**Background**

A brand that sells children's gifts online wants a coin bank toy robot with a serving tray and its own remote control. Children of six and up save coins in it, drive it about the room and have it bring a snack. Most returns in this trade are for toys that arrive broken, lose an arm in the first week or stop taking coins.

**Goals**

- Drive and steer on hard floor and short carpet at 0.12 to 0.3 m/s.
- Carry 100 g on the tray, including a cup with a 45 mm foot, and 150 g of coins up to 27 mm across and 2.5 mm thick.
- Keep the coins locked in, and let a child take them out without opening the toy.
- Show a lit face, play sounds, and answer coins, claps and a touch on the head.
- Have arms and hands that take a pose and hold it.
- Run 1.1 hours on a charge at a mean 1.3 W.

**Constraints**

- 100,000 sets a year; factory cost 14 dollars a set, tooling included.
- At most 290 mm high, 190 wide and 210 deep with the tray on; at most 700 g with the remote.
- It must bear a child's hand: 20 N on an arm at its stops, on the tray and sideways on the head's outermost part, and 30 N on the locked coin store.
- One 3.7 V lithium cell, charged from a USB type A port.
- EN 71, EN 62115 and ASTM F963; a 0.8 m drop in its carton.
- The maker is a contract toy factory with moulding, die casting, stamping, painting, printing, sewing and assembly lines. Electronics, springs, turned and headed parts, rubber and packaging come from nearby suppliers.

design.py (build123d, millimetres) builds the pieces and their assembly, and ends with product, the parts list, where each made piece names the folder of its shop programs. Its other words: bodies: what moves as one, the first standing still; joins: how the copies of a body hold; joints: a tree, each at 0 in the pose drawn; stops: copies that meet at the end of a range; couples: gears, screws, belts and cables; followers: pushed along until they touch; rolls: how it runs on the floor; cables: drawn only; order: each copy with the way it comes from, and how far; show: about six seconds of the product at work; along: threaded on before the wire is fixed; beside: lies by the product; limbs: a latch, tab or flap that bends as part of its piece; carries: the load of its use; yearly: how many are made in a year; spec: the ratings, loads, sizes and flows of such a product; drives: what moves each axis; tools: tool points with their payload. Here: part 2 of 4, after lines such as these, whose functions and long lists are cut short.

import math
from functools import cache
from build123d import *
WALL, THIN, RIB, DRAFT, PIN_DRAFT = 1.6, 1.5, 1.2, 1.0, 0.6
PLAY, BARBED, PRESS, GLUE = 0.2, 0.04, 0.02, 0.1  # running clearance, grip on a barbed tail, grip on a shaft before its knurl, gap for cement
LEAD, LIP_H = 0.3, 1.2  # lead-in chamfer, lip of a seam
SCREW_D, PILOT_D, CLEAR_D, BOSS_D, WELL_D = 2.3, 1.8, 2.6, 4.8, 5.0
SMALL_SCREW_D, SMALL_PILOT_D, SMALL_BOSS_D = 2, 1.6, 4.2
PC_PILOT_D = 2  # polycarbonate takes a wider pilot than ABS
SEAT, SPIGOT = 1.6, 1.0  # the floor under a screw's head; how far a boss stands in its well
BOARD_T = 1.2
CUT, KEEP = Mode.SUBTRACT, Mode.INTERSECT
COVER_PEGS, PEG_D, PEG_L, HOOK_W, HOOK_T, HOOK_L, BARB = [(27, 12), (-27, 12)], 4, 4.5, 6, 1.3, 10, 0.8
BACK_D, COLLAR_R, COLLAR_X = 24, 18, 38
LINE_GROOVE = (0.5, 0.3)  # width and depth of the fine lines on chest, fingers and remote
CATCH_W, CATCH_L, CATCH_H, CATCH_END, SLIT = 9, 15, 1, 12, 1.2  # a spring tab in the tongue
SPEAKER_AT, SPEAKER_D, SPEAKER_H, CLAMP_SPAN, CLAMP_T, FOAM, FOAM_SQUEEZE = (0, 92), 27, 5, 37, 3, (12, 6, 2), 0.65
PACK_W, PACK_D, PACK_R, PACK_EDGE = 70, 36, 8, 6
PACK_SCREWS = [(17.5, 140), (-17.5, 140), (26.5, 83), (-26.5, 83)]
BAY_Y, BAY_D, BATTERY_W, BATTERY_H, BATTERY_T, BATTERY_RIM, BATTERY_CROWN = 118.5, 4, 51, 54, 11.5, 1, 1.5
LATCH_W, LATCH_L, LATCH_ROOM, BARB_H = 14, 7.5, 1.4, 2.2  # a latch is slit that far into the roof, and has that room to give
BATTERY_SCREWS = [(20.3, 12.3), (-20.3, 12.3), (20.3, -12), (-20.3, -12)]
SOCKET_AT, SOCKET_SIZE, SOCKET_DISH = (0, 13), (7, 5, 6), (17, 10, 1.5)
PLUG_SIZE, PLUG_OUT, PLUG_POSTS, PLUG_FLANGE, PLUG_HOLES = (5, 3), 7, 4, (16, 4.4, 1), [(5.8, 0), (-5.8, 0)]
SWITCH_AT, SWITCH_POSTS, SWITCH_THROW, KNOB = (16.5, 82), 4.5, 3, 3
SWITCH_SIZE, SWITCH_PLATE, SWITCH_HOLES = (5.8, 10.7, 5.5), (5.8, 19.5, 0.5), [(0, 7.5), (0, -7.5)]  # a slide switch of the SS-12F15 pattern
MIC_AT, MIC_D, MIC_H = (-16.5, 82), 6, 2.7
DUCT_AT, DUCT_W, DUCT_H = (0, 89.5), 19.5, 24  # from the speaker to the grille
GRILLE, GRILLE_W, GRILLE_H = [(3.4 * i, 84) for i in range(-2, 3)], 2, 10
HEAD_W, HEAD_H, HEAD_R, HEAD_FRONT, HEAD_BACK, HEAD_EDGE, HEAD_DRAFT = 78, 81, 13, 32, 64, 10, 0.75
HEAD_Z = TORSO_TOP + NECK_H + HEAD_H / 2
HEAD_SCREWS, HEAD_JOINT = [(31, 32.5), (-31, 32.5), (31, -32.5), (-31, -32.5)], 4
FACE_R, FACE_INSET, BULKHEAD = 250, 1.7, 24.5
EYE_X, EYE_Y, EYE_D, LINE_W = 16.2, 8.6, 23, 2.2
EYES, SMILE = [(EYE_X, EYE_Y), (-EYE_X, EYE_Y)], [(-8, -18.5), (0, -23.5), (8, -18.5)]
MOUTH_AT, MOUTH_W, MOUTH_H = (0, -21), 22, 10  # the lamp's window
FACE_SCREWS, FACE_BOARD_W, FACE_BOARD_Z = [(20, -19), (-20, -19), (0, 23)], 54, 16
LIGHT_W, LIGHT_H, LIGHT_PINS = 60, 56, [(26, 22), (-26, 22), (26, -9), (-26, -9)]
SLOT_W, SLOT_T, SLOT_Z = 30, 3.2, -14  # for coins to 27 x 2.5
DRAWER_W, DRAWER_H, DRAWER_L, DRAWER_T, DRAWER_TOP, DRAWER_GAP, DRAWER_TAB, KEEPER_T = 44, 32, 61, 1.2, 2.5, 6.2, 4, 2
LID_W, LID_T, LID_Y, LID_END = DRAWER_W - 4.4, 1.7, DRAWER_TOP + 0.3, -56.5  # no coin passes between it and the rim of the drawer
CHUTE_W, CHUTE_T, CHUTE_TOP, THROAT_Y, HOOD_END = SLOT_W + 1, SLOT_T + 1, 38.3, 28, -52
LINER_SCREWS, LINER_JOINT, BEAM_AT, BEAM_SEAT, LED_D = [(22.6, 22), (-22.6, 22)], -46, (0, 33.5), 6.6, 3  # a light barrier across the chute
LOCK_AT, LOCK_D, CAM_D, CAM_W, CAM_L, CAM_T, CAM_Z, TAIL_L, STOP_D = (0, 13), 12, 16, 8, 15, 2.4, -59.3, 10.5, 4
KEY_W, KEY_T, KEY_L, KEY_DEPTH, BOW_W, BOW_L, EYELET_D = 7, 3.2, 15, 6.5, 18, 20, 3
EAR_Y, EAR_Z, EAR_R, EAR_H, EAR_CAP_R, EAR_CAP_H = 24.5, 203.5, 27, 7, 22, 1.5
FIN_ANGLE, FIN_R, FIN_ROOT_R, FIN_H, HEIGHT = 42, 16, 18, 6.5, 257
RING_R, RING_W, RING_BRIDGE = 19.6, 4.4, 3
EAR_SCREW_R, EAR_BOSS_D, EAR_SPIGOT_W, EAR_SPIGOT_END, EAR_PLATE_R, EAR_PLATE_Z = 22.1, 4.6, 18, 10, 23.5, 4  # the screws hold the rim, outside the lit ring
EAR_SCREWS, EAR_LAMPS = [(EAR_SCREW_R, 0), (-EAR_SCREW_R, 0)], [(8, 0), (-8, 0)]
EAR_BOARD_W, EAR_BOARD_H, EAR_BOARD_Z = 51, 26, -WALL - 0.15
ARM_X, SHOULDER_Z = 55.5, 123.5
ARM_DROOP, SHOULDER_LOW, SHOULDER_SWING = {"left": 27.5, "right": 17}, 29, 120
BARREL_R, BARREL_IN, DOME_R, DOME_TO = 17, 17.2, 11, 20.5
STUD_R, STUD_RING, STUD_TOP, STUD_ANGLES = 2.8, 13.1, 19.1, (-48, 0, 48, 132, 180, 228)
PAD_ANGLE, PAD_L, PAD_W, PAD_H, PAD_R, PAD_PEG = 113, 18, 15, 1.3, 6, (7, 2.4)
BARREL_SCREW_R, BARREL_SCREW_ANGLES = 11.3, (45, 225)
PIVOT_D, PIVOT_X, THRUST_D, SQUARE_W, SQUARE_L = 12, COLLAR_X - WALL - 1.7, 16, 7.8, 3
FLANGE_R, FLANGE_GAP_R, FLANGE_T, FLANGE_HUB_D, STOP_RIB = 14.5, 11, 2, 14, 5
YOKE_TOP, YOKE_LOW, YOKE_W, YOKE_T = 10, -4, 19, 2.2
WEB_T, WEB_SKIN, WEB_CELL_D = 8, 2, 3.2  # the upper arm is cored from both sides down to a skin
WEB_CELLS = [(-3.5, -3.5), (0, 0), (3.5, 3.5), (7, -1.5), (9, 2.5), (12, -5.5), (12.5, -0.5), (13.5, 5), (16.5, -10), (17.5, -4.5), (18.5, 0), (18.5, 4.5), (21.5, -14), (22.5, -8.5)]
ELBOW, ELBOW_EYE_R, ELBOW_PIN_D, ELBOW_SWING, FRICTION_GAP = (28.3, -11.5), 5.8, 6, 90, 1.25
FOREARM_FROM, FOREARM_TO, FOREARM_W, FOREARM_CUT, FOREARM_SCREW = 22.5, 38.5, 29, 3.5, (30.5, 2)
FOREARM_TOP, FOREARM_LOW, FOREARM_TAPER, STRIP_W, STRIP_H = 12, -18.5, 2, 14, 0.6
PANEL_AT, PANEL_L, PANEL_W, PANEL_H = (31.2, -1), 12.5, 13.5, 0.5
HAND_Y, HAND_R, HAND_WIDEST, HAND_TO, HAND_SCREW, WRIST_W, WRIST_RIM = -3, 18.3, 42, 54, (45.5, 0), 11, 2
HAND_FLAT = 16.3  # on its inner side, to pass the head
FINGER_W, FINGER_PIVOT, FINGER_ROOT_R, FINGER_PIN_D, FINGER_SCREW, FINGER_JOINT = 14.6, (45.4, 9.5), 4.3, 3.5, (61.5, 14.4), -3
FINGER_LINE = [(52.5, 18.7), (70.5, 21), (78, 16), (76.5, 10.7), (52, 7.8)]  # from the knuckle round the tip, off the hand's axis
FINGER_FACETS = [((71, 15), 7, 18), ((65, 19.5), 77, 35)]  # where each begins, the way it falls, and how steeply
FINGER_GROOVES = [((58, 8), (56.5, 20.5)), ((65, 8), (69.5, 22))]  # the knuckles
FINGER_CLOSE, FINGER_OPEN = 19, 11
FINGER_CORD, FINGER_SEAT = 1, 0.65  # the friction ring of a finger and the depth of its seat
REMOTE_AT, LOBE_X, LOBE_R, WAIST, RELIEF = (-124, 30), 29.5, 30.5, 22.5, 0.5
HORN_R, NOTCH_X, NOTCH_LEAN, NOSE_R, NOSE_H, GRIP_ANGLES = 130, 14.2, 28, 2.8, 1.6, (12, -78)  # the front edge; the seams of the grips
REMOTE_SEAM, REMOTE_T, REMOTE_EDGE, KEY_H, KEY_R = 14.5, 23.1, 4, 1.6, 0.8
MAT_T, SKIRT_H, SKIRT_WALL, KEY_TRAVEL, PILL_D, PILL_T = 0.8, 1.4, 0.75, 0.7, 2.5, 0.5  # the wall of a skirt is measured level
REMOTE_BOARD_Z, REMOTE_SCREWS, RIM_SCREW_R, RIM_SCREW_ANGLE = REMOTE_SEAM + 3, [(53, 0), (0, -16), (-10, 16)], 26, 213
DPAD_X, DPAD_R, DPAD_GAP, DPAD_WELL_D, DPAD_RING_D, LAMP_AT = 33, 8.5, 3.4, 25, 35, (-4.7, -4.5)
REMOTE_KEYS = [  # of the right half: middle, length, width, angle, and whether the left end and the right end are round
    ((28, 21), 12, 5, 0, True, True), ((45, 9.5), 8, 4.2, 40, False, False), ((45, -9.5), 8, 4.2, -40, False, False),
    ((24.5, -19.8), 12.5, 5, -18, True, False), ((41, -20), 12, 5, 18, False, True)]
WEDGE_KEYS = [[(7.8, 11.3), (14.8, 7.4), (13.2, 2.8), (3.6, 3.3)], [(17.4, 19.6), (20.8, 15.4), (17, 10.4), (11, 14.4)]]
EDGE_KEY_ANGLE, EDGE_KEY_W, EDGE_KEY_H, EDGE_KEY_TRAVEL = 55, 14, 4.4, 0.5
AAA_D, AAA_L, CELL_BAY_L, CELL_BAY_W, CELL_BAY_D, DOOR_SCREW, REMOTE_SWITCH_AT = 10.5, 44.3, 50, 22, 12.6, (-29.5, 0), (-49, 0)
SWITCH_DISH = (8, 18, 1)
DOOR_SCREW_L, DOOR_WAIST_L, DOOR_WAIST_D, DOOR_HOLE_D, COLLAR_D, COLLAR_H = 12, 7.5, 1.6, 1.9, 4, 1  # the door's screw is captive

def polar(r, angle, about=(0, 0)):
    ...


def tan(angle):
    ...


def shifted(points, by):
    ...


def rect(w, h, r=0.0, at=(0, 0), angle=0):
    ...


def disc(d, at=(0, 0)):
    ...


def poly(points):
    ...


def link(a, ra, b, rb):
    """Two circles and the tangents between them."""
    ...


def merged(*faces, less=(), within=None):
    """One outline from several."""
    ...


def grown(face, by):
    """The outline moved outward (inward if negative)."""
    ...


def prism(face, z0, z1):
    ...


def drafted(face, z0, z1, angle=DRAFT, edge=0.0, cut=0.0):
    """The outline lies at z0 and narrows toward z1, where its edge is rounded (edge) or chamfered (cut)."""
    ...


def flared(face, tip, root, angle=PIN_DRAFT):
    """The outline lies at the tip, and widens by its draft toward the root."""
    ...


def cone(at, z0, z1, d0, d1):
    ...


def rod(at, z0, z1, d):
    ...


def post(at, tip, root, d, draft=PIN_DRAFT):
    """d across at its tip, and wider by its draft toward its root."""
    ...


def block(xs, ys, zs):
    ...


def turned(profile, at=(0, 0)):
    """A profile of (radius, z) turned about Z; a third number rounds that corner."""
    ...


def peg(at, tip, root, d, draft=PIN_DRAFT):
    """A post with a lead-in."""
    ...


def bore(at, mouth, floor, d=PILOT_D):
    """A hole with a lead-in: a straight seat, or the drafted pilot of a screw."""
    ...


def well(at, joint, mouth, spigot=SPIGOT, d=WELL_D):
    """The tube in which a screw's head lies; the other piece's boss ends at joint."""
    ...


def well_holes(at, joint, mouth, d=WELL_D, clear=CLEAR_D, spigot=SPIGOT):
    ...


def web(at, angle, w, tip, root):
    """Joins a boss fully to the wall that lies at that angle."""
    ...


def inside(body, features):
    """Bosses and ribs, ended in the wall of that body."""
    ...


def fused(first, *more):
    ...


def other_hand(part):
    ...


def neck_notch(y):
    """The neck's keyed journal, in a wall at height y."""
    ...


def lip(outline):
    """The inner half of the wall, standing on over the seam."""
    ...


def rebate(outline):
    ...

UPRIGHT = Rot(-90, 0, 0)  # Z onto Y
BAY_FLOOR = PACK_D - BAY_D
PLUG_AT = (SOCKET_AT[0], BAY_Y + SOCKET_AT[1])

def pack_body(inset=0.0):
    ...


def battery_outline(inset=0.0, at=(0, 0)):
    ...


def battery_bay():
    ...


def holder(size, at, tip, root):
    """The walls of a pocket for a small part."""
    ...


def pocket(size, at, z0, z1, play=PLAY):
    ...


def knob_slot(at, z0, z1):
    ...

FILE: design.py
def make_backpack():
    wall, under = PACK_D - WALL, BAY_FLOOR - WALL
    mounts = [(at, wall - SWITCH_POSTS, wall) for at in shifted(SWITCH_HOLES, SWITCH_AT)] + [(at, under - PLUG_POSTS, under) for at in shifted(PLUG_HOLES, PLUG_AT)]
    with BuildPart() as pack:
        add(pack_body())
        add(pack_body(WALL), mode=CUT)
        add(inside(pack_body(WALL / 2), [flared(battery_outline(-PLAY - WALL, (0, BAY_Y)), under, PACK_D), *[well(at, 0.01, PACK_D, 0) for at in PACK_SCREWS]]))
        add(inside(pack_body(WALL / 2), [post(at, tip, root + 0.5, SMALL_BOSS_D) for at, tip, root in mounts]) + [post(MIC_AT, wall - MIC_H, wall + 0.5, MIC_D + 2 * RIB)])
        duct = rect(DUCT_W, DUCT_H, 4, DUCT_AT)
        add(flared(grown(duct, RIB), 0.1, wall + 0.5).cut(drafted(duct, 0.1, wall + 0.5, PIN_DRAFT)).solid())
        add([battery_bay(), *[h for at in PACK_SCREWS for h in well_holes(at, 0, PACK_D, spigot=0)]], mode=CUT)
        add([bore(at, tip, root + 0.6, SMALL_PILOT_D) for at, tip, root in mounts] + [pocket(PLUG_SIZE, PLUG_AT, under, BAY_FLOOR), knob_slot(SWITCH_AT, wall, PACK_D)], mode=CUT)
        add([bore(MIC_AT, wall - MIC_H, wall, MIC_D + GLUE), rod(MIC_AT, wall, PACK_D, 2)], mode=CUT)
        add([prism(rect(GRILLE_W, GRILLE_H, 0.9, at), wall, PACK_D) for at in GRILLE], mode=CUT)
        add([block((s * (BATTERY_W / 2 - THIN - LATCH_ROOM), s * (BATTERY_W / 2 + 0.1)), (BAY_Y - LATCH_W / 2 - 0.5, BAY_Y + LATCH_W / 2 + 0.5), (under, BAY_FLOOR)) for s in (1, -1)], mode=CUT)
    return pack.part


def battery_body(inset=0.0):
    """The domed cover, from the floor of the bay."""
    r = BATTERY_H ** 2 / 8 / BATTERY_CROWN
    crown = Solid.make_cylinder(r - inset, 2 * BATTERY_W, Plane(origin=(-BATTERY_W, 0, BATTERY_T - r), x_dir=(0, 0, -1), z_dir=(1, 0, 0)))
    body = Compound([drafted(battery_outline(inset), 0, BATTERY_T + 1)]).intersect(crown).solid()
    return body if inset > 1 else body.fillet(BATTERY_RIM, [e for e in body.edges() if e.bounding_box().min.Z > BATTERY_T / 2])


BATTERY_JOINT, BARB_Z, SOCKET_Z = 3.4, -WALL - PLAY, SOCKET_DISH[2] + RIB


def grip_grooves():
    """They leave ribs on the latches, which run along the pull"""
    return [flared(rect(1.2, 1.5, at=(s * (BATTERY_W / 2 + 0.1), y)), BAY_D + 0.5, BATTERY_T) for s in (1, -1) for y in (-4.5, -1.5, 1.5, 4.5)]


def make_battery_cover():
    x = BATTERY_W / 2
    with BuildPart() as cover:
        add(battery_body())
        add(battery_body(THIN), mode=CUT)
        backing = flared(rect(SOCKET_SIZE[0] - 1, RIB, at=SOCKET_AT), SOCKET_Z + SOCKET_SIZE[2] + 0.1, BATTERY_T)  # it shuts the socket in
        add(inside(battery_body(THIN / 2), [backing, *[peg(at, BATTERY_JOINT, BATTERY_T, SMALL_BOSS_D) for at in BATTERY_SCREWS]]))
        add([bore(at, BATTERY_JOINT, BATTERY_T - 2.3, SMALL_PILOT_D) for at in BATTERY_SCREWS], mode=CUT)
        for s in (1, -1):  # latches: a slit tongue of wall and roof, with a barb under the floor of the bay
            add([drafted(rect(2 * LATCH_L, SLIT + 0.2, at=(s * x, t * (LATCH_W + SLIT + 0.2) / 2)), 0, BATTERY_T, PIN_DRAFT) for t in (1, -1)], mode=CUT)
            hook = [(x - THIN, 0), (x, 0), (x, BARB_Z), (x + BARB, BARB_Z), (x + BARB, BARB_Z - 0.3), (x - 0.3, BARB_Z - BARB_H), (x - THIN + 0.2, BARB_Z - BARB_H)]
            extrude(Plane.XZ * poly([(s * u, v) for u, v in hook]), LATCH_W / 2, both=True)
        add(grip_grooves(), mode=CUT)
    return cover.part


def socket_dish():
    return drafted(rect(*SOCKET_DISH[:2], 1.5, SOCKET_AT), 0, SOCKET_DISH[2], 3)


def make_battery_case():
    deep = SOCKET_DISH[2]
    with BuildPart() as case:
        add(drafted(battery_outline(THIN + 0.1), 0, THIN))
        add([block((s * (BATTERY_W / 2 - THIN - LATCH_ROOM), s * BATTERY_W), (-LATCH_W / 2 - 0.5, LATCH_W / 2 + 0.5), (0, THIN)) for s in (1, -1)], mode=CUT)  # room for the latches
        add([drafted(rect(SOCKET_DISH[0] + 2.6, SOCKET_DISH[1] + 2.6, 2.5, SOCKET_AT), 1, SOCKET_Z, 3), holder(SOCKET_SIZE, SOCKET_AT, SOCKET_Z + 2.5, deep + 1)])
        add([well(at, BATTERY_JOINT, 1, 0, 4.1) for at in BATTERY_SCREWS])
        add([h for at in BATTERY_SCREWS for h in well_holes(at, BATTERY_JOINT, 0, 4.1, SMALL_SCREW_D + 0.3, 0)], mode=CUT)
        add([socket_dish(), pocket(PLUG_SIZE, SOCKET_AT, deep, SOCKET_Z, 3 * PLAY), pocket(SOCKET_SIZE, SOCKET_AT, SOCKET_Z, SOCKET_Z + 2.5)], mode=CUT)
    return case.part


# ================================================================ Head
def head_outline(inset=0.0):
    return rect(HEAD_W - 2 * inset, HEAD_H - 2 * inset, HEAD_R - inset)


@cache
def face_curve(inset=0.0):
    """All that lies behind the curve of the face."""
    with BuildPart() as part:
        with BuildSketch(Plane.ZY):
            with BuildLine():
                arc = [polar(FACE_R - inset, angle, (HEAD_FRONT - FACE_R, 0)) for angle in (-12, 0, 12)]
                ThreePointArc(*arc)
                Polyline(arc[2], (-1, arc[2][1]), (-1, arc[0][1]), arc[0])
            make_face()
        extrude(amount=HEAD_W, both=True)
    return part.solid()


def corner_webs(w, tip, root):
    return [web(at, math.degrees(math.atan2(at[1], at[0])), w, tip, root) for at in HEAD_SCREWS]


def head_front_room():
    return drafted(head_outline(WALL), 0, BULKHEAD - WALL, HEAD_DRAFT)


def make_head_front():
    under = BULKHEAD - WALL
    with BuildPart() as head:
        add(inside(face_curve(), [drafted(head_outline(), 0, HEAD_FRONT + 2, HEAD_DRAFT)]))
        add([head_front_room(), flared(head_outline(FACE_INSET), BULKHEAD, HEAD_FRONT + 1)], mode=CUT)
        add(lip(head_outline))
        add(neck_notch(WALL / 2 - HEAD_H / 2), mode=CUT)
        add([block((-HEAD_W, HEAD_W), (EAR_Z - HEAD_Z - EAR_SPIGOT_W / 2 - 1, EAR_Z - HEAD_Z + EAR_SPIGOT_W / 2 + 1), (-2, 0))], mode=CUT)
        # The bulkhead is the baffle of the lamps: a tube to each eye and to the mouth.
        windows = [*[disc(EYE_D + 1, at) for at in EYES], rect(MOUTH_W, MOUTH_H, 2, MOUTH_AT)]
        add([flared(grown(w, RIB), FACE_BOARD_Z + 0.2, under + 0.5) for w in windows])
        add(inside(drafted(head_outline(WALL / 2), 0, BULKHEAD, HEAD_DRAFT), corner_webs(BOSS_D - 0.6, HEAD_JOINT + SPIGOT + 0.2, under + 0.5)))
        add([peg(at, HEAD_JOINT, under + 0.5, BOSS_D) for at in HEAD_SCREWS] + [well(at, FACE_BOARD_Z, under + 0.5, 0) for at in FACE_SCREWS])
        add([flared(w, FACE_BOARD_Z, BULKHEAD) for w in windows] + [bore(at, HEAD_JOINT, BULKHEAD - 1.4) for at in HEAD_SCREWS], mode=CUT)
        add([h for at in FACE_SCREWS for h in well_holes(at, FACE_BOARD_Z, BULKHEAD, spigot=0)], mode=CUT)
    return head.part


@cache
def head_rear_body(inset=0.0):
    return drafted(head_outline(inset), 0, inset - HEAD_BACK, HEAD_DRAFT, edge=HEAD_EDGE - inset)


def coin_slot():
    return flared(rect(SLOT_W, SLOT_T, 1), HEAD_H / 2 - WALL - 1.2, HEAD_H, DRAFT).moved(Pos(0, 0, SLOT_Z) * Rot(-90, 0, 0))


def drawer_pocket():
    return flared(rect(DRAWER_W + 2 * PLAY, DRAWER_H + 2 * PLAY, 1, (0, DRAWER_TOP - DRAWER_H / 2 + PLAY - 0.02)), DRAWER_L - HEAD_BACK, -HEAD_BACK - 1)


def ear_slots():
    r, y, end = EAR_SPIGOT_W / 2 + 0.1, EAR_Z - HEAD_Z, (EAR_SPIGOT_W - EAR_BOSS_D) / 2 - EAR_Y - EAR_SCREW_R
    return [Solid.extrude(Plane.ZY.offset(-s * (HEAD_W / 2 - 3)) * link((5, y), r + 0.4, (end, y), r), (s * 4, 0, 0)) for s in (1, -1)]


LOCK_SCREWS = shifted([(CLAMP_SPAN / 2, 0), (-CLAMP_SPAN / 2, 0)], LOCK_AT)


def make_head_rear():
    wall, root, end = WALL - HEAD_BACK, WALL / 2 - HEAD_BACK, DRAWER_L - HEAD_BACK
    beside = (CAM_W + STOP_D) / 2 + 0.05
    stops = shifted([(beside, TAIL_L - 1.5), (1.5 - TAIL_L, -beside)], LOCK_AT)
    with BuildPart() as head:
        add(head_rear_body())
        add([head_rear_body(WALL), rebate(head_outline)], mode=CUT)
        add([*neck_notch(WALL / 2 - HEAD_H / 2), *ear_slots(), coin_slot()], mode=CUT)
        sleeve = flared(rect(DRAWER_W + 2 * PLAY + 2 * RIB, DRAWER_H + 2 * PLAY + 2 * RIB, 2, (0, DRAWER_TOP - DRAWER_H / 2 + PLAY)), end + RIB, root)
        sleeve = sleeve.cut(drafted(rect(LID_W + 2 * PLAY, 3, at=(0, LID_Y + 1.4)), end + RIB, wall, PIN_DRAFT)).solid()  # its roof is the lid of the coin liner
        add(inside(head_rear_body(WALL / 2), [*corner_webs(WELL_D + 2, -LIP_H - 0.3, -HEAD_BACK), *[well(at, 0, -HEAD_BACK, 0, WELL_D + 0.1) for at in HEAD_SCREWS]]))
        add([sleeve, *[cone(at, 0, HEAD_JOINT + SPIGOT, WELL_D + 0.1 + 2 * RIB, WELL_D + 2 * RIB - 0.02) for at in HEAD_SCREWS]])
        add([peg(at, LINER_JOINT, root, BOSS_D) for at in LINER_SCREWS] + [post(at, CAM_Z + CAM_T, root, STOP_D) for at in stops])
        add([post(LOCK_AT, CAM_Z - FRICTION_GAP, root, CAM_D - 0.5), *[post(at, CAM_Z + CAM_T, root, BOSS_D) for at in LOCK_SCREWS]])
        add([bore(at, CAM_Z + CAM_T, wall - 0.5) for at in LOCK_SCREWS], mode=CUT)
        add([h for at in HEAD_SCREWS for h in well_holes(at, HEAD_JOINT, -HEAD_BACK)] + [bore(at, LINER_JOINT, wall) for at in LINER_SCREWS], mode=CUT)
        add([drawer_pocket(), bore(LOCK_AT, CAM_Z - FRICTION_GAP, -HEAD_BACK, LOCK_D + PLAY)], mode=CUT)
    return head.part


def smile_outline(w):
    with BuildSketch() as sketch:
        with BuildLine() as line:
            ThreePointArc(*SMILE)
        SlotArc(line.edge(), w)
    return sketch.face()


def face_body(inset=0.0):
    return inside(face_curve(inset), [drafted(head_outline(FACE_INSET + 0.1 + inset), BULKHEAD, HEAD_FRONT + 1)])[0]


def make_face_panel():
    with BuildPart() as face:
        add([face_body()])
        add(face_body(THIN), mode=CUT)
        add(inside(face_curve(THIN / 2), [peg(at, FACE_BOARD_Z + SEAT, HEAD_FRONT, BOSS_D - 0.1) for at in FACE_SCREWS]))
        add(inside(face_curve(THIN / 2), [post(at, BULKHEAD + RIB + 0.05, HEAD_FRONT, 2) for at in LIGHT_PINS]))
        add([rod(at, BULKHEAD, HEAD_FRONT + 1, EYE_D + 0.1) for at in EYES] + [prism(smile_outline(LINE_W + 0.1), BULKHEAD, HEAD_FRONT + 1)], mode=CUT)
        add([bore(at, FACE_BOARD_Z + SEAT, HEAD_FRONT - 3, PC_PILOT_D) for at in FACE_SCREWS], mode=CUT)
    return face.part


def make_face_light():
    top = BULKHEAD + RIB
    with BuildPart() as light:
        add(drafted(rect(LIGHT_W, LIGHT_H, 6), BULKHEAD, top))
        lines = [cone(at, top, HEAD_FRONT + 1, EYE_D, EYE_D - 0.16) for at in EYES] + [drafted(smile_outline(LINE_W), top, HEAD_FRONT + 1, PIN_DRAFT)]
        add(inside(face_curve(), lines))
        add([post(at, top, HEAD_FRONT + 1, EYE_D - 2 * LINE_W) for at in EYES] + [rod(at, BULKHEAD, top, BOSS_D + 0.5) for at in FACE_SCREWS], mode=CUT)
    return light.part


EYE_DISC_H = HEAD_FRONT - 0.3 - BULKHEAD - RIB


def make_eye_disc():
    """The black middle of an eye, from its face inward."""
    d = EYE_D - 2 * LINE_W - 2 * PLAY  # room for the scar of the gate
    with BuildPart() as eye:
        add(post((0, 0), 0, EYE_DISC_H, d))
        add(post((0, 0), THIN, EYE_DISC_H, d - 2 * RIB), mode=CUT)
    return eye.part


# ---------------------------------------------------------------- Ears
@cache
def ear_body(inset=0.0):
    tip = polar((HEIGHT - EAR_Z - FIN_R) / math.sin(math.radians(FIN_ANGLE)), FIN_ANGLE)
    fin = drafted(link((0, 0), FIN_ROOT_R - inset, tip, FIN_R - inset), 0, FIN_H - inset, 3, edge=2.4 - inset)
    cap = cone((0, 0), 1, EAR_H + EAR_CAP_H - inset, 2 * (EAR_CAP_R + 0.5 - inset / 2), 2 * (EAR_CAP_R - inset / 2))
    return fused(drafted(disc(2 * (EAR_R - inset)), 0, EAR_H - inset, 5, edge=2.6 - inset), fin, cap)


def ring_arcs(more=0.0):
    """The lit ring, broken by a bridge in line with the fin."""
    with BuildSketch() as sketch:
        Circle(RING_R + more)
        Circle(RING_R - RING_W - more, mode=CUT)
        Rectangle(3 * RING_R, RING_BRIDGE - 2 * more, rotation=FIN_ANGLE, mode=CUT)
    return sketch.faces()


@cache
def make_left_ear():
    top = EAR_H + EAR_CAP_H
    with BuildPart() as ear:
        add(ear_body())
        add([ear_body(THIN), *[prism(arc, top - 2, top + 1) for arc in ring_arcs(0.08)]], mode=CUT)
        bosses = [s for at, angle in zip(EAR_SCREWS, (0, 180)) for s in (post(at, 0, top, EAR_BOSS_D), web(at, angle, EAR_BOSS_D - 0.6, 0.1, top))]
        add(inside(ear_body(THIN / 2), bosses) + [peg(at, EAR_BOARD_Z, 0, EAR_BOSS_D, 0) for at in EAR_SCREWS])
        add([bore(at, EAR_BOARD_Z, EAR_H - THIN + 0.2) for at in EAR_SCREWS], mode=CUT)
    return ear.part


def make_right_ear():
    return other_hand(make_left_ear())


@cache
def make_left_ear_light():
    """The lit ring, and the spigot that lies in the slot of the head."""
    r, top = EAR_SPIGOT_W / 2, EAR_H - THIN - 0.05
    spigot = link((-EAR_SPIGOT_END, 0), r - 0.1, (EAR_SPIGOT_END, 0), r - 0.1)
    with BuildPart() as light:
        add(prism(merged(disc(2 * EAR_PLATE_R), less=[rect(EAR_BOSS_D + 0.3, EAR_BOSS_D + 1, 1, at) for at in EAR_SCREWS]), EAR_PLATE_Z, top - 0.3))
        add([drafted(arc, top - 0.3, EAR_H + EAR_CAP_H - 0.1) for arc in ring_arcs()])
        add(flared(spigot, EAR_BOARD_Z, EAR_PLATE_Z))
        add(drafted(grown(spigot, -RIB), EAR_BOARD_Z, EAR_PLATE_Z, PIN_DRAFT), mode=CUT)
    return light.part


def make_right_ear_light():
    return other_hand(make_left_ear_light())


# ---------------------------------------------------------------- Coin bank
def chute(more=0.0):
    """Seen from the side: a throat, and behind it a hood whose slope lays a standing coin down as the drawer is pulled."""
    front, rear, top = SLOT_Z + CHUTE_T / 2, SLOT_Z - CHUTE_T / 2, CHUTE_TOP + 1
    profile = poly([(front, top), (front + 0.4, LID_Y), (HOOD_END, LID_Y), (rear - 0.15, THROAT_Y), (rear, top)])
    return Solid.extrude(Plane.ZY.offset(-CHUTE_W) * grown(profile, more), (-2 * CHUTE_W, 0, 0))


def coin_room():
    """All that lies in the chute and under the lid."""
    way = inside(chute(), [flared(rect(CHUTE_W, 2 * HEAD_BACK), CHUTE_TOP + 1, 0).moved(UPRIGHT)])
    return fused(block((-DRAWER_W / 2, DRAWER_W / 2), (-HEAD_H, LID_Y), (LID_END - 1, 0)), *way)


def make_coin_liner():
    """The lid of the drawer and the closed chute up to the slot: a coin has no way to the boards."""
    front, side = DRAWER_L - HEAD_BACK + RIB, CHUTE_W / 2 + 2
    with BuildPart() as liner:
        for end in (front, LID_END):
            add(drafted(rect(LID_W, 2 * LID_T, at=(0, LID_Y)), SLOT_Z, end, PIN_DRAFT))
            add(inside(chute(RIB), [drafted(rect(2 * side, CHUTE_TOP, at=(0, CHUTE_TOP / 2)), SLOT_Z, end, PIN_DRAFT)]))
        add([drafted(link(at, 4.5, (0, at[1]), 4.5), SLOT_Z, SLOT_Z - 2) for at in LINER_SCREWS] + [well(at, LINER_JOINT, SLOT_Z - 1) for at in LINER_SCREWS])
        add([post(BEAM_AT, SLOT_Z + s * BEAM_SEAT, SLOT_Z, LED_D + 2 * RIB) for s in (1, -1)])
        add([coin_room(), *[h for at in LINER_SCREWS for h in well_holes(at, LINER_JOINT, SLOT_Z)]], mode=CUT)
        add([bore(BEAM_AT, SLOT_Z + s * BEAM_SEAT, SLOT_Z, LED_D + GLUE) for s in (1, -1)], mode=CUT)
    return liner.part


def make_lock_cam():
    """Barrel, cam and stop tail in one, on the head's Z; the cam hangs into the drawer."""
    with BuildPart() as lock:
        with BuildSketch(Plane.XY.offset(CAM_Z)):
            Circle(CAM_D / 2)
            add(rect(CAM_W, CAM_L + TAIL_L, 1, (0, (TAIL_L - CAM_L) / 2)))
        extrude(amount=CAM_T)
        add(peg((0, 0), -HEAD_BACK - 0.5, CAM_Z, LOCK_D - 0.1))
        add(drafted(rect(KEY_W + 0.5, KEY_T + 0.4), -HEAD_BACK - 0.5, KEY_DEPTH - HEAD_BACK - 1.2), mode=CUT)
    return lock.part


def drawer_body(inset=0.0):
    """From its rim, with Y from the back of the head inward."""
    return drafted(rect(DRAWER_W - 2 * inset, DRAWER_L - 2 * inset, 2.5 - inset, (0, DRAWER_L / 2)), 0, inset - DRAWER_H, PIN_DRAFT, edge=2 - inset)


def make_drawer():
    with BuildPart() as drawer:
        add(drawer_body())
        add(drafted(rect(16, 2 * DRAWER_TAB, 2.5, (0, 0)), 0, -WALL))
        add(drawer_body(DRAWER_T), mode=CUT)
        add(inside(drawer_body(DRAWER_T / 2), [flared(rect(DRAWER_W, KEEPER_T, at=(0, DRAWER_T + DRAWER_GAP + KEEPER_T / 2)), 0, -DRAWER_H)]))  # the wall that the cam holds
    return drawer.part


def make_key():
    bow, eye = (KEY_L + BOW_L / 2, 0), (KEY_L + BOW_L + 1, 0)
    with BuildPart() as key:
        with BuildSketch() as outline:
            add([rect(KEY_L + 4, KEY_W, 1, (KEY_L / 2 + 2, 0)), rect(BOW_L, BOW_W, 4.5, bow), disc(2.4 * EYELET_D, eye)])
            add(disc(EYELET_D, eye), mode=CUT)
        extrude(amount=KEY_T)
        add([drafted(rect(KEY_L - 3, KEY_W - 3.6, at=(KEY_L / 2 + 0.5, 0)), KEY_T, KEY_T - 0.5, 10)], mode=CUT)
        for x in range(-6, 7, 2):  # the ribs of the round grip
            add(drafted(rect(1.1, 2 * math.sqrt((BOW_W / 2 - 1.5) ** 2 - x * x), at=(bow[0] + x, 0)), KEY_T, KEY_T + 0.5, 10))
    return key.part


# ================================================================ Arms: the right one is built, the left is its image
BARREL_SCREWS = [polar(BARREL_SCREW_R, angle) for angle in BARREL_SCREW_ANGLES]
BARREL_JOINT, ELBOW_JOINT, PIVOT_END = -WEB_T / 2 - SPIGOT, -WEB_T / 2 - FRICTION_GAP - SPIGOT, PIVOT_X - ARM_X
GAP_ANGLE = SHOULDER_LOW - SHOULDER_SWING / 2  # where the chest's stop rib lies at half the swing


@cache
def barrel_body(side, inset=0.0):
    r = BARREL_R - inset
    if side > 0:
        return turned([(0, 0), (r, 0), (r - 0.5, DOME_TO - inset, DOME_R - inset), (0, DOME_TO - inset)])
    pivot, thrust = PIVOT_D / 2 - inset, COLLAR_X - ARM_X + inset
    face = [(r - 0.3, inset - BARREL_IN), (pivot, inset - BARREL_IN)] if inset else [
        (r - 0.3, -BARREL_IN, 1), (THRUST_D / 2, -BARREL_IN), (THRUST_D / 2 - 0.3, thrust), (pivot, thrust)]
    return turned([(0, 0), (r, 0), *face, (pivot - 0.05, PIVOT_END + inset), (0, PIVOT_END + inset)])


def studs():
    foot = DOME_TO - DOME_R
    stud = turned([(0, foot), (STUD_R + 0.2, foot), (STUD_R, STUD_TOP, STUD_R - 0.1), (0, STUD_TOP)])
    return [stud.moved(Pos(*polar(STUD_RING, angle))) for angle in STUD_ANGLES]


def web_plate():
    """The upper arm, from the shoulder's axis to the eye of the elbow."""
    front, low = FOREARM_FROM - 0.1, ELBOW[1] - ELBOW_EYE_R
    return poly([(0, 0), (6, YOKE_TOP - 2), (front - 1.5, YOKE_TOP - 2), (front - 1.5, YOKE_LOW - 1), (ELBOW[0], ELBOW[1] + ELBOW_EYE_R - 0.1), (ELBOW[0], low + 0.1), (FOREARM_FROM - 3, low), (8, -6)])


def barrel_notches(side):
    pad = rect(6, PAD_PEG[0] + 0.1, at=polar(BARREL_R - 1, PAD_ANGLE), angle=PAD_ANGLE)
    return [drafted(grown(web_plate(), 0.1), 0, side * (WEB_T / 2 + 0.05), PIN_DRAFT), prism(pad, 0, side * (PAD_PEG[1] + 0.1) / 2)]


@cache
def make_right_outer_shoulder():
    with BuildPart() as shell:
        add([barrel_body(1), *studs()])
        add([barrel_body(1, THIN), *barrel_notches(1)], mode=CUT)
        add([post(polar(STUD_RING, angle), STUD_TOP - 2.6, 0, 2.2) for angle in STUD_ANGLES if angle % 180 == 0], mode=CUT)
        seats = [s for at, angle in zip(BARREL_SCREWS, BARREL_SCREW_ANGLES) for s in (post(at, WEB_T / 2, DOME_TO, BOSS_D + 1), web(at, angle, BOSS_D - 0.6, WEB_T / 2 + 0.1, DOME_TO))]
        add(inside(barrel_body(1, THIN / 2), seats) + [peg(at, BARREL_JOINT, WEB_T / 2, BOSS_D - 0.04) for at in BARREL_SCREWS])
        add([bore(at, BARREL_JOINT, DOME_TO - 6) for at in BARREL_SCREWS], mode=CUT)
    return shell.part


@cache
def make_right_inner_shoulder():
    with BuildPart() as shell:
        add(barrel_body(-1))
        add([barrel_body(-1, THIN), *barrel_notches(-1)], mode=CUT)
        add([well(at, BARREL_JOINT, 0.5 - BARREL_IN) for at in BARREL_SCREWS] + [post((0, 0), PIVOT_END + 5, PIVOT_END + 0.5, BOSS_D)])
        add(inside(barrel_body(-1, THIN / 2), [web(at, angle, WELL_D + 2, -WEB_T / 2 - 0.1, -BARREL_IN) for at, angle in zip(BARREL_SCREWS, BARREL_SCREW_ANGLES)]))
        add(drafted(rect(SQUARE_W, SQUARE_W, 0.8, angle=GAP_ANGLE), PIVOT_END, PIVOT_END - SQUARE_L, PIN_DRAFT, cut=LEAD))  # it drives the flange
        add([*[h for at in BARREL_SCREWS for h in well_holes(at, BARREL_JOINT, -BARREL_IN)], bore((0, 0), PIVOT_END - SQUARE_L, PIVOT_END + 5)], mode=CUT)
    return shell.part


def make_left_outer_shoulder():
    return other_hand(make_right_outer_shoulder())


def make_left_inner_shoulder():
    return other_hand(make_right_inner_shoulder())


def square_pocket():
    return drafted(rect(SQUARE_W + 0.15, SQUARE_W + 0.15, 0.5), 0, SQUARE_L, PIN_DRAFT)


def make_shoulder_flange():
    """It squeezes the friction ring, and the ends of its gap meet the rib in the chest"""
    with BuildPart() as flange:
        with BuildSketch():
            Circle(FLANGE_R)
            ends = [polar(STOP_RIB / 2 + 0.08, s * (SHOULDER_SWING / 2 + 90)) for s in (1, -1)]
            rays = [polar(2 * FLANGE_R, s * SHOULDER_SWING / 2, end) for s, end in zip((1, -1), ends)]
            add(poly([ends[0], rays[0], (3 * FLANGE_R, 0), rays[1], ends[1]]), mode=CUT)
            Circle(FLANGE_GAP_R)
        extrude(amount=FLANGE_T)
        add(post((0, 0), SQUARE_L + SEAT, FLANGE_T, FLANGE_HUB_D, DRAFT))
        add([square_pocket(), rod((0, 0), 0, SQUARE_L + SEAT, CLEAR_D)], mode=CUT)
    return flange.part


def make_shoulder_pad():
    """X points out of the barrel; its foot is trapped in the seam."""
    r, half, t = BARREL_R + 0.03, PAD_L / 2, PAD_PEG[1] / 2
    band = turned([(r, 0), (r + 0.1, half + 1), (r + PAD_H - 0.15, half + 1), (r + PAD_H, 0), (r + PAD_H - 0.15, -half - 1), (r + 0.1, -half - 1)])
    with BuildPart() as pad:
        extrude(Plane.YZ * rect(PAD_W, PAD_L, PAD_R), 2 * r, (1, 0, 0))
        add(band, mode=KEEP)
        add(block((r - THIN - 1.5, r + 0.3), (-PAD_PEG[0] / 2, PAD_PEG[0] / 2), (-t, t)))
        foot = merged(disc(2 * (BARREL_R - THIN - 0.1)), less=[disc(2 * (BARREL_R - THIN - 0.1 - RIB))], within=rect(r, PAD_PEG[0] + 3, at=(r, 0)))
        add(prism(foot, -t, t))
    return pad.part


def make_upper_arm():
    front = FOREARM_FROM - 0.1
    corner = rect(20, 40, 2.8, (front - 10, YOKE_TOP - 20))
    yoke = merged(corner, less=[corner.moved(Pos(-YOKE_T, -YOKE_T)), disc(2 * BARREL_R + 0.5), rect(60, 40, at=(0, YOKE_LOW - 20))], within=rect(20, 60, at=(front - 2, 0)))
    outline = merged(web_plate(), disc(2 * ELBOW_EYE_R, ELBOW), link(BARREL_SCREWS[0], 3.9, BARREL_SCREWS[1], 3.9))
    with BuildPart() as arm:
        add([drafted(face, 0, s * w / 2, PIN_DRAFT) for face, w in ((outline, WEB_T), (yoke, YOKE_W)) for s in (1, -1)])
        add([rod(at, s * WEB_T / 2, s * WEB_SKIN / 2, WEB_CELL_D) for at in WEB_CELLS for s in (1, -1)], mode=CUT)
        for at, d in [(ELBOW, ELBOW_PIN_D + 0.25), *[(at, BOSS_D + 0.25) for at in BARREL_SCREWS]]:
            add([hole for s in (1, -1) for hole in (post(at, 0, s * WEB_T / 2, d), cone(at, s * WEB_T / 2, s * (WEB_T / 2 - LEAD), d + 2 * LEAD, d))], mode=CUT)
    return arm.part


def forearm_outline(inset=0.0):
    corners = [(FOREARM_FROM, FOREARM_LOW), (FOREARM_TO, FOREARM_LOW + FOREARM_TAPER), (FOREARM_TO, FOREARM_TOP - FOREARM_TAPER), (FOREARM_FROM, FOREARM_TOP)]
    return grown(poly(corners), -inset)


@cache
def forearm_body(side, inset=0.0):
    body = drafted(forearm_outline(inset), 0, FOREARM_W / 2 - inset)
    body = body.chamfer(FOREARM_CUT - 0.6 * inset, None, [e for e in body.faces().sort_by(Axis.Z)[-1].edges() if abs(e.center().Y - HAND_Y) > 8])
    if not inset:  # the raised strip along its top, and the panel on its side
        line = [(x, FOREARM_TOP - FOREARM_TAPER * (x - FOREARM_FROM) / (FOREARM_TO - FOREARM_FROM)) for x in (FOREARM_FROM + 2.5, FOREARM_TO - 0.5)]
        body = fused(body, drafted(poly([*shifted(line, (0, STRIP_H)), *shifted(line[::-1], (0, -1))]), 0, STRIP_W / 2),
                     drafted(rect(PANEL_L, PANEL_W, 1.5, PANEL_AT), FOREARM_W / 2, FOREARM_W / 2 + PANEL_H, 30))
    return body if side > 0 else body.mirror(Plane.XY)

@cache
def forearm_half(side):
    far, ring = side * FOREARM_W / 2, -WEB_T / 2 - FRICTION_GAP
    with BuildPart() as shell:
        add(forearm_body(side))
        low, end = FOREARM_LOW - 1, ELBOW[0] + ELBOW_EYE_R + 0.05  # the end of the slot is the elbow's stop
        slot = drafted(poly([(FOREARM_FROM - 1, low), (end, low), (end, YOKE_LOW), (FOREARM_FROM - 1, YOKE_LOW)]), 0, side * (WEB_T / 2 + PLAY), PIN_DRAFT)
        wrist = drafted(rect(5, WRIST_W + PLAY, at=(FOREARM_TO - 1, HAND_Y)), 0, side * (WRIST_W / 2 + 0.1))
        add([forearm_body(side, THIN), slot, wrist], mode=CUT)
        if side > 0:  # the pin of the elbow, with its shoulder; its tip stands in the other half
            ribs = [web(ELBOW, angle, BOSS_D - 1.8, WEB_T / 2 + PLAY, far) for angle in (180, 270)]
            add(inside(forearm_body(1, THIN / 2), [post(ELBOW, WEB_T / 2, far, ELBOW_PIN_D + 1.8), *ribs, peg(FOREARM_SCREW, 0, far, BOSS_D)]))
            add(peg(ELBOW, ELBOW_JOINT, WEB_T / 2, ELBOW_PIN_D - 0.1))
            add([bore(ELBOW, ELBOW_JOINT, far - 2.5), bore(FOREARM_SCREW, 0, far - 2)], mode=CUT)
        else:
            corner = flared(rect(13, 13, 3.5, shifted([ELBOW], (-1.6, -1.6))[0]), ring, far)
            add(inside(forearm_body(-1, THIN / 2), [corner]) + [well(FOREARM_SCREW, 0, far + 1)])
            add([*well_holes(ELBOW, ELBOW_JOINT, far, spigot=0), cone(ELBOW, ELBOW_JOINT, ring, ELBOW_PIN_D, ELBOW_PIN_D + 0.3), *well_holes(FOREARM_SCREW, 0, far)], mode=CUT)
    return shell.part


def make_right_outer_forearm():
    return forearm_half(1)


def make_right_inner_forearm():
    return forearm_half(-1)


def make_left_outer_forearm():
    return other_hand(forearm_half(1))


def make_left_inner_forearm():
    return other_hand(forearm_half(-1))


@cache
def hand_body(side, inset=0.0):
    """Half the dome of the hand, about its own axis."""
    r, rear = HAND_R - inset, FOREARM_TO + 0.05 + inset
    heel = HAND_WIDEST - rear - 1.2
    with BuildPart() as part:
        with BuildSketch():
            with BuildLine():
                EllipticalCenterArc((HAND_WIDEST, 0), HAND_TO - HAND_WIDEST - inset, r, start_angle=0, arc_size=90)
                RadiusArc((HAND_WIDEST, r), (HAND_WIDEST - heel, r - heel), -heel)
                Polyline((HAND_WIDEST - heel, r - heel), (rear, 0), (HAND_TO - inset, 0))
            make_face()
        revolve(axis=Axis.X, revolution_arc=180)
    return part.solid() if side > 0 else part.solid().split(Plane.XY.offset(HAND_FLAT - inset), Keep.BOTTOM).mirror(Plane.XY)


def finger_outline():
    with BuildSketch() as sketch:
        with BuildLine():
            heel = [polar(FINGER_ROOT_R, angle, FINGER_PIVOT) for angle in (290, 215, 130)]
            Polyline(heel[2], *FINGER_LINE, heel[0])
            ThreePointArc(*heel)
        make_face()
    return sketch.face()


def finger_window(side):
    """The opening for the upper finger, whose edges are its stops."""
    def swung(point, angle):
        return tuple(Vector(*point).sub(Vector(*FINGER_PIVOT)).rotate(Axis.Z, angle).add(Vector(*FINGER_PIVOT)))[:2]

    outer = [swung(p, FINGER_OPEN + 0.5) for p in (polar(FINGER_ROOT_R, 130, FINGER_PIVOT), FINGER_LINE[0], FINGER_LINE[1])]
    inner = [swung(p, -FINGER_CLOSE - 0.5) for p in (FINGER_LINE[-2], FINGER_LINE[-1], polar(FINGER_ROOT_R, 290, FINGER_PIVOT))]
    return drafted(poly([*outer, *inner]), 0, side * (FINGER_W / 2 + 0.15))


def wrist(side):
    """The square neck and flange that the forearm grips, and the room in them."""
    start, rim = FOREARM_TO - THIN - 0.2, WRIST_W / 2 + WRIST_RIM
    neck = drafted(rect(4, WRIST_W, at=(start + 1.2, 0)), 0, side * WRIST_W / 2)
    flange = drafted(rect(THIN, 2 * rim, at=(start - THIN / 2, 0)), 0, side * rim)
    return [neck, flange], drafted(rect(5.5, WRIST_W - 2 * THIN, at=(start + 2.7, 0)), 0, side * (WRIST_W / 2 - THIN))


def hand_half(side):
    far, pivots = side * HAND_R, [(FINGER_PIVOT[0], s * FINGER_PIVOT[1]) for s in (1, -1)]
    cheek = FINGER_W / 2 + 0.15 if side > 0 else -FINGER_W / 2 - 0.02
    grip, room = wrist(side)
    with BuildPart() as shell:
        add([hand_body(side), *grip])
        add([hand_body(side, THIN), room, finger_window(side), finger_window(side).mirror(Plane.XZ)], mode=CUT)
        screw = peg(HAND_SCREW, -SPIGOT, far, BOSS_D) if side > 0 else well(HAND_SCREW, -SPIGOT, far)
        add(inside(hand_body(side, THIN / 2), [screw, *[post(at, cheek, far, FINGER_PIN_D + 2 * FINGER_CORD, DRAFT) for at in pivots]]))
        add([peg(at, side * 3, cheek, FINGER_PIN_D, 0) for at in pivots] + ([peg(HAND_SCREW, -SPIGOT, 0, BOSS_D)] if side > 0 else []))
        add([post(at, cheek + side * 4, 0, 1.3, DRAFT) for at in pivots], mode=CUT)
        add([bore(HAND_SCREW, -SPIGOT, HAND_R - 4)] if side > 0 else well_holes(HAND_SCREW, -SPIGOT, far), mode=CUT)
    return shell.part


def make_outer_hand():
    return hand_half(1)


def make_inner_hand():
    return hand_half(-1)


@cache
def finger_body(side, inset=0.0):
    body = drafted(grown(finger_outline(), -inset), 0, FINGER_W / 2 - inset)
    for (x, y), angle, slope in FINGER_FACETS:
        normal = Vector(*polar(tan(slope), angle), 1).normalized()
        body = body.split(Plane(origin=Vector(x, y, FINGER_W / 2) - normal * inset, z_dir=normal), Keep.BOTTOM)
    return body if side > 0 else body.mirror(Plane.XY)


@cache
def finger_half(side):
    """Half the upper finger of the right hand, which is also the lower one of the left."""
    far = side * FINGER_W / 2
    with BuildPart() as shell:
        add(finger_body(side))
        blades = [prism(link(a, LINE_GROOVE[0] / 2, b, LINE_GROOVE[0] / 2), far - side * 2, far + side) for a, b in FINGER_GROOVES]
        add([finger_body(side, RIB), *[s for blade in blades for s in blade.cut(finger_body(side, LINE_GROOVE[1] - 0.05)).solids()]], mode=CUT)
        add(post(FINGER_PIVOT, 0, far - side * 0.5, 2 * FINGER_ROOT_R - 1.6))
        add(peg(FINGER_SCREW, FINGER_JOINT, far - 0.5, BOSS_D) if side > 0 else well(FINGER_SCREW, FINGER_JOINT, far + 0.5, d=WELL_D - 0.3))
        add([bore(FINGER_SCREW, FINGER_JOINT, far - RIB)] if side > 0 else well_holes(FINGER_SCREW, FINGER_JOINT, far, WELL_D - 0.3), mode=CUT)
        add(bore(FINGER_PIVOT, far, 0, FINGER_PIN_D + PLAY), mode=CUT)
        if side > 0:
            add(rod(FINGER_PIVOT, far, far - FINGER_SEAT, FINGER_PIN_D + 2 * FINGER_CORD + 0.7), mode=CUT)
    return shell.part


def make_outer_finger_a():
    return finger_half(1)


def make_inner_finger_a():
    return finger_half(-1)


def make_outer_finger_b():
    return other_hand(finger_half(1))


def make_inner_finger_b():
    return other_hand(finger_half(-1))


# ================================================================ Remote control
LOBES = [(LOBE_X, 0), (-LOBE_X, 0)]
EDGE_KEYS = [(LOBES[0], EDGE_KEY_ANGLE), (LOBES[1], 180 - EDGE_KEY_ANGLE)]
RIM_SCREW, REMOTE_SWITCH_Z = polar(RIM_SCREW_R, RIM_SCREW_ANGLE, LOBES[1]), SWITCH_DISH[2] + THIN + SWITCH_POSTS
REMOTE_JOINT, MAT_Z, DOOR_SLIDE, DOOR_TAB_Y = REMOTE_SEAM, REMOTE_BOARD_Z + BOARD_T, 2, 9.1
CELL_Y, CELL_Z, CONTACT_T, CONTACT_W, TAIL_W, TAIL_OUT = AAA_D / 2 + 0.1, CELL_BAY_D - AAA_D / 2, 0.4, 9, 3, 2.2  # a tail stands that far out of the bay for its wire
MAT_PINS = [(-15, 5), (20, -5), (0, 13), (-33, -14), (33, 14)]
BOARD_GRIPS, BOARD_RESTS = [(38, 19.5), (-38, 19.5)], [(40, -21), (-40, -21)]  # posts on both faces of the board, and under it only


HOLLOW_R = (LOBE_X ** 2 + WAIST ** 2 - LOBE_R ** 2) / (2 * (LOBE_R - WAIST))  # the radius of the waist


def remote_outline(inset=0.0, horns=False):
    """Two lobes and a waist. With horns, the front edge runs on from each lobe to the middle."""
    x, y = polar(LOBE_R - inset, math.degrees(math.atan2(WAIST + HOLLOW_R, -LOBE_X)), LOBES[0])
    horn = [(u, LOBE_R - HORN_R + math.sqrt((HORN_R - inset) ** 2 - (LOBE_X - u) ** 2)) for u in (LOBE_X, LOBE_X / 2, 0)]
    with BuildSketch() as sketch:
        with BuildLine():
            ThreePointArc((x, -y), (0, inset - WAIST), (-x, -y))
            for s in (1, -1):
                front = [(s * u, v) for u, v in horn] if horns else [(s * x, y), polar(HOLLOW_R + inset, s * 15 - 90, (0, WAIST + HOLLOW_R)), (0, WAIST - inset)]
                ThreePointArc((s * x, -y), (s * (LOBE_X + LOBE_R - inset), 0), front[0])
                ThreePointArc(*front)
        make_face()
    return sketch.face()


def notch_flanks(more=0.0):
    """The room between the horns, which widens toward the keys."""
    return grown(poly([(s * (NOTCH_X + (LOBE_R - 1 - y) * tan(NOTCH_LEAN)), y) for s in (1, -1) for y in (LOBE_R + 3, 0)[::s]]), more)


@cache
def remote_body(side, inset=0.0):
    end = REMOTE_T - inset if side > 0 else inset
    notch = merged(disc(2 * (HOLLOW_R + inset), (0, WAIST + HOLLOW_R)), within=notch_flanks(inset))
    body = drafted(remote_outline(inset, True), REMOTE_SEAM, end, edge=REMOTE_EDGE - inset).cut(flared(notch, REMOTE_SEAM, end + side, DRAFT)).solid()
    nose = Solid.make_sphere(NOSE_R).split(Plane.XY, Keep.TOP if side > 0 else Keep.BOTTOM).moved(Pos(0, WAIST + NOSE_H - NOSE_R, REMOTE_SEAM))
    return body if inset else fused(body, nose.split(Plane.XZ.offset(1 - WAIST), Keep.BOTTOM))


def grip_seams(side):
    end = REMOTE_T + 1 if side > 0 else -1
    blades = [rect(REMOTE_EDGE + 1, LINE_GROOVE[0] - 0.1, at=polar(LOBE_R - REMOTE_EDGE / 2 + 0.5, angle, at), angle=angle) for at, angle in
              [(LOBES[0], angle) for angle in GRIP_ANGLES] + [(LOBES[1], 180 - angle) for angle in GRIP_ANGLES]]
    return [flared(blade, REMOTE_SEAM, end).cut(remote_body(side, LINE_GROOVE[1])).solid() for blade in blades]


def key_outlines(more=0.0):
    pads = [((-DPAD_X, 0), 90), ((-DPAD_X, 0), 270), ((DPAD_X, 0), 0), ((DPAD_X, 0), 180)]
    arrows = [merged(disc(2 * (DPAD_R + more), at), within=rect(20, 20, at=polar(10 + DPAD_GAP / 2 - more, angle, at), angle=angle)) for at, angle in pads]
    keys = [key.fillet_2d(KEY_R + more, key.vertices()) for key in arrows + [grown(poly(corners), more) for corners in WEDGE_KEYS]]
    for s in (1, -1):
        for (x, y), length, w, angle, *ends in REMOTE_KEYS:
            key = rect(length + 2 * more, w + 2 * more)
            for corners, is_round in zip(key.vertices().group_by(Axis.X), ends[::s]):
                key = key.fillet_2d((w / 2 - 0.2 if is_round else KEY_R) + more, [key.vertices().sort_by_distance(corner)[0] for corner in corners])
            keys.append(key.moved(Pos(s * x, y) * Rot(0, 0, s * angle)))
    return keys


KEY_MIDDLES = [polar(5, angle, (x, 0)) for x, angle in ((-DPAD_X, 90), (-DPAD_X, 270), (DPAD_X, 0), (DPAD_X, 180))]
KEY_MIDDLES += [tuple(sum(axis) / 4 for axis in zip(*corners)) for corners in WEDGE_KEYS] + [(s * x, y) for s in (1, -1) for (x, y), *_ in REMOTE_KEYS]


def edge_key_notches():
    return [prism(rect(6, EDGE_KEY_W + 2 * PLAY, at=polar(LOBE_R - 1, angle, at), angle=angle), REMOTE_SEAM - EDGE_KEY_H / 2 - PLAY, REMOTE_SEAM + EDGE_KEY_H / 2 + PLAY) for at, angle in EDGE_KEYS]


def make_remote_top():
    roof = REMOTE_T - THIN
    ribbon = poly([(-DPAD_X, 17), (-22, 15), (-12, 6), (0, 1.5), (18, 1.5), (18, -7.5), (-18, -12.5), (-DPAD_X, -16)])
    tongue = merged(disc(DPAD_WELL_D, (-DPAD_X, 0)), link((-24, -1.2), 4.8, LAMP_AT, 3.2), link((0, -3.8), 0.8, (15, -1.5), 0.8), link(LAMP_AT, 0.9, (0, -3.8), 0.9))
    with BuildPart() as top:
        add(remote_body(1))
        add(prism(merged(notch_flanks(), within=link((0, 34), 22, (0, 40), 22)), REMOTE_T - RELIEF, REMOTE_T + 1), mode=CUT)
        add(drafted(merged(ribbon, *[disc(DPAD_RING_D, (s * DPAD_X, 0)) for s in (1, -1)]), REMOTE_T - 0.5, REMOTE_T + RELIEF, 3))
        add([prism(tongue, REMOTE_T, REMOTE_T + 1), prism(merged(disc(DPAD_WELL_D + 1, (DPAD_X, 0)), less=[disc(DPAD_WELL_D - 1, (DPAD_X, 0))]), REMOTE_T, REMOTE_T + 1)], mode=CUT)
        add([remote_body(1, THIN), *edge_key_notches(), *grip_seams(1)], mode=CUT)
        add([peg(at, REMOTE_JOINT, roof + 0.3, BOSS_D) for at in REMOTE_SCREWS] + [post(at, MAT_Z + MAT_T, roof + 0.3, 2) for at in MAT_PINS])
        add([post(at, MAT_Z, roof + 0.3, 2.4) for at in BOARD_GRIPS])
        add(inside(remote_body(1, THIN / 2), [peg(RIM_SCREW, REMOTE_JOINT, REMOTE_T, BOSS_D), web(RIM_SCREW, RIM_SCREW_ANGLE, BOSS_D - 0.6, REMOTE_JOINT + 0.4, REMOTE_T)]))
        add([prism(key, roof, REMOTE_T + 1) for key in key_outlines(PLAY)] + [rod(LAMP_AT, roof, REMOTE_T + 1, 3.2)], mode=CUT)
        add([bore(at, REMOTE_JOINT, roof) for at in [*REMOTE_SCREWS, RIM_SCREW]], mode=CUT)
    return top.part


def cell_bay():
    return flared(rect(CELL_BAY_L, CELL_BAY_W, 0.5), CELL_BAY_D, -1)


def switch_dish():
    return drafted(rect(*SWITCH_DISH[:2], 1.5, REMOTE_SWITCH_AT), 0, SWITCH_DISH[2], 5)


def door_outline(more=0.0):
    return merged(rect(CELL_BAY_L + 2 * more, CELL_BAY_W + 2 + 2 * more, 1), link(DOOR_SCREW, 3.6 + more, (0, 0), 3.6 + more))


def door_seat():
    return prism(merged(door_outline(0.1), door_outline(0.1).moved(Pos(-DOOR_SLIDE, 0))), -1, THIN)


def screw_room(more=0.0):
    """Here the thread of the loosened screw hangs, and slides with the door."""
    r = COLLAR_D / 2 + PLAY + more
    return link(DOOR_SCREW, r, (DOOR_SCREW[0] - DOOR_SLIDE, DOOR_SCREW[1]), r)


def screw_pocket():
    return flared(screw_room(), DOOR_WAIST_L - PLAY, 0)


CONTACT_X = CELL_BAY_L / 2 - CONTACT_T / 2 - 0.02


def make_remote_base():
    spigot, mounts, dish_back = REMOTE_BOARD_Z - REMOTE_JOINT, shifted(SWITCH_HOLES, REMOTE_SWITCH_AT), SWITCH_DISH[2] + THIN
    with BuildPart() as base:
        add(remote_body(-1))
        add([remote_body(-1, THIN), *edge_key_notches(), *grip_seams(-1)], mode=CUT)
        add([flared(rect(CELL_BAY_L + 2 * THIN, CELL_BAY_W + 2 * THIN, 2), CELL_BAY_D + THIN, 1), prism(grown(rect(CELL_BAY_L + 12, CELL_BAY_W + 2, 2, (-6, 0)), RIB), 1, 2 * THIN)])
        add([post(DOOR_SCREW, CELL_BAY_D, 1, BOSS_D), web(DOOR_SCREW, 0, BOSS_D - 1.8, CELL_BAY_D - PLAY, 1), flared(screw_room(RIB), DOOR_WAIST_L + RIB, 1)])
        add([post(at, REMOTE_SWITCH_Z, 1, SMALL_BOSS_D) for at in mounts])
        add(flared(rect(SWITCH_DISH[0] + 2 * RIB, SWITCH_DISH[1] + 2 * RIB, 2.5, REMOTE_SWITCH_AT), dish_back, 1))
        add(inside(remote_body(-1, THIN / 2), [well(RIM_SCREW, REMOTE_JOINT, 0, 0), web(RIM_SCREW, RIM_SCREW_ANGLE, WELL_D + 2, REMOTE_JOINT, 0)]))
        add([well(at, REMOTE_JOINT, 1, spigot) for at in REMOTE_SCREWS] + [post(at, REMOTE_BOARD_Z, 1, 2.4) for at in BOARD_GRIPS + BOARD_RESTS])
        add([cell_bay(), door_seat(), screw_pocket(), bore(DOOR_SCREW, DOOR_WAIST_L - PLAY, CELL_BAY_D), *[h for at in REMOTE_SCREWS for h in well_holes(at, REMOTE_JOINT, 0, spigot=spigot)]], mode=CUT)
        add([switch_dish(), knob_slot(REMOTE_SWITCH_AT, 0, dish_back), *[bore(at, REMOTE_SWITCH_Z, dish_back - 0.55, SMALL_PILOT_D) for at in mounts]], mode=CUT)
        add(well_holes(RIM_SCREW, REMOTE_JOINT, 0, spigot=0), mode=CUT)
        add(flared(rect(CELL_BAY_L - 10, 1), CELL_BAY_D - 2.5, CELL_BAY_D))  # the rib between the cells
        add([drafted(rect(4, TAIL_W + 0.6, at=(CELL_BAY_L / 2 + 1.6, s * DOOR_TAB_Y)), CELL_BAY_D + THIN, THIN, PIN_DRAFT) for s in (1, -1)], mode=CUT)  # for the door's tabs
        add([prism(rect(CONTACT_T + 0.6 - BARBED, TAIL_W - BARBED, at=at), CELL_BAY_D, CELL_BAY_D + THIN) for at in ((CONTACT_X - 0.3, 0), (0.3 - CONTACT_X, CELL_Y), (0.3 - CONTACT_X, -CELL_Y))], mode=CUT)
    return base.part


def make_cell_door():
    """The screw is driven once through the tight hole of its collar; then its waist turns free there, and its thread cannot fall out."""
    with BuildPart() as door:
        add(prism(door_outline(), 0, THIN))
        add([block((CELL_BAY_L / 2 - 2, CELL_BAY_L / 2 + DOOR_SLIDE - 0.3), (y - TAIL_W / 2, y + TAIL_W / 2), (THIN, THIN + 1)) for y in (DOOR_TAB_Y, -DOOR_TAB_Y)])
        add(post(DOOR_SCREW, THIN + COLLAR_H, THIN, COLLAR_D))
        add([cone(DOOR_SCREW, 0, 1.25, DOOR_HOLE_D + 2.5, DOOR_HOLE_D), rod(DOOR_SCREW, 0, THIN + COLLAR_H, DOOR_HOLE_D)], mode=CUT)
    return door.part


def pierced_outline(inset):
    notch = link(RIM_SCREW, (BOSS_D + 0.5) / 2, polar(5, RIM_SCREW_ANGLE, RIM_SCREW), (BOSS_D + 0.5) / 2)
    return merged(remote_outline(inset), less=[notch, *[disc(BOSS_D + 0.5, at) for at in REMOTE_SCREWS]])


def key_hollows():
    return [s for key in key_outlines(SKIRT_H - SKIRT_WALL) for s in (prism(key, 0, MAT_T), drafted(key, MAT_T, MAT_T + SKIRT_H - 0.2, 45))]
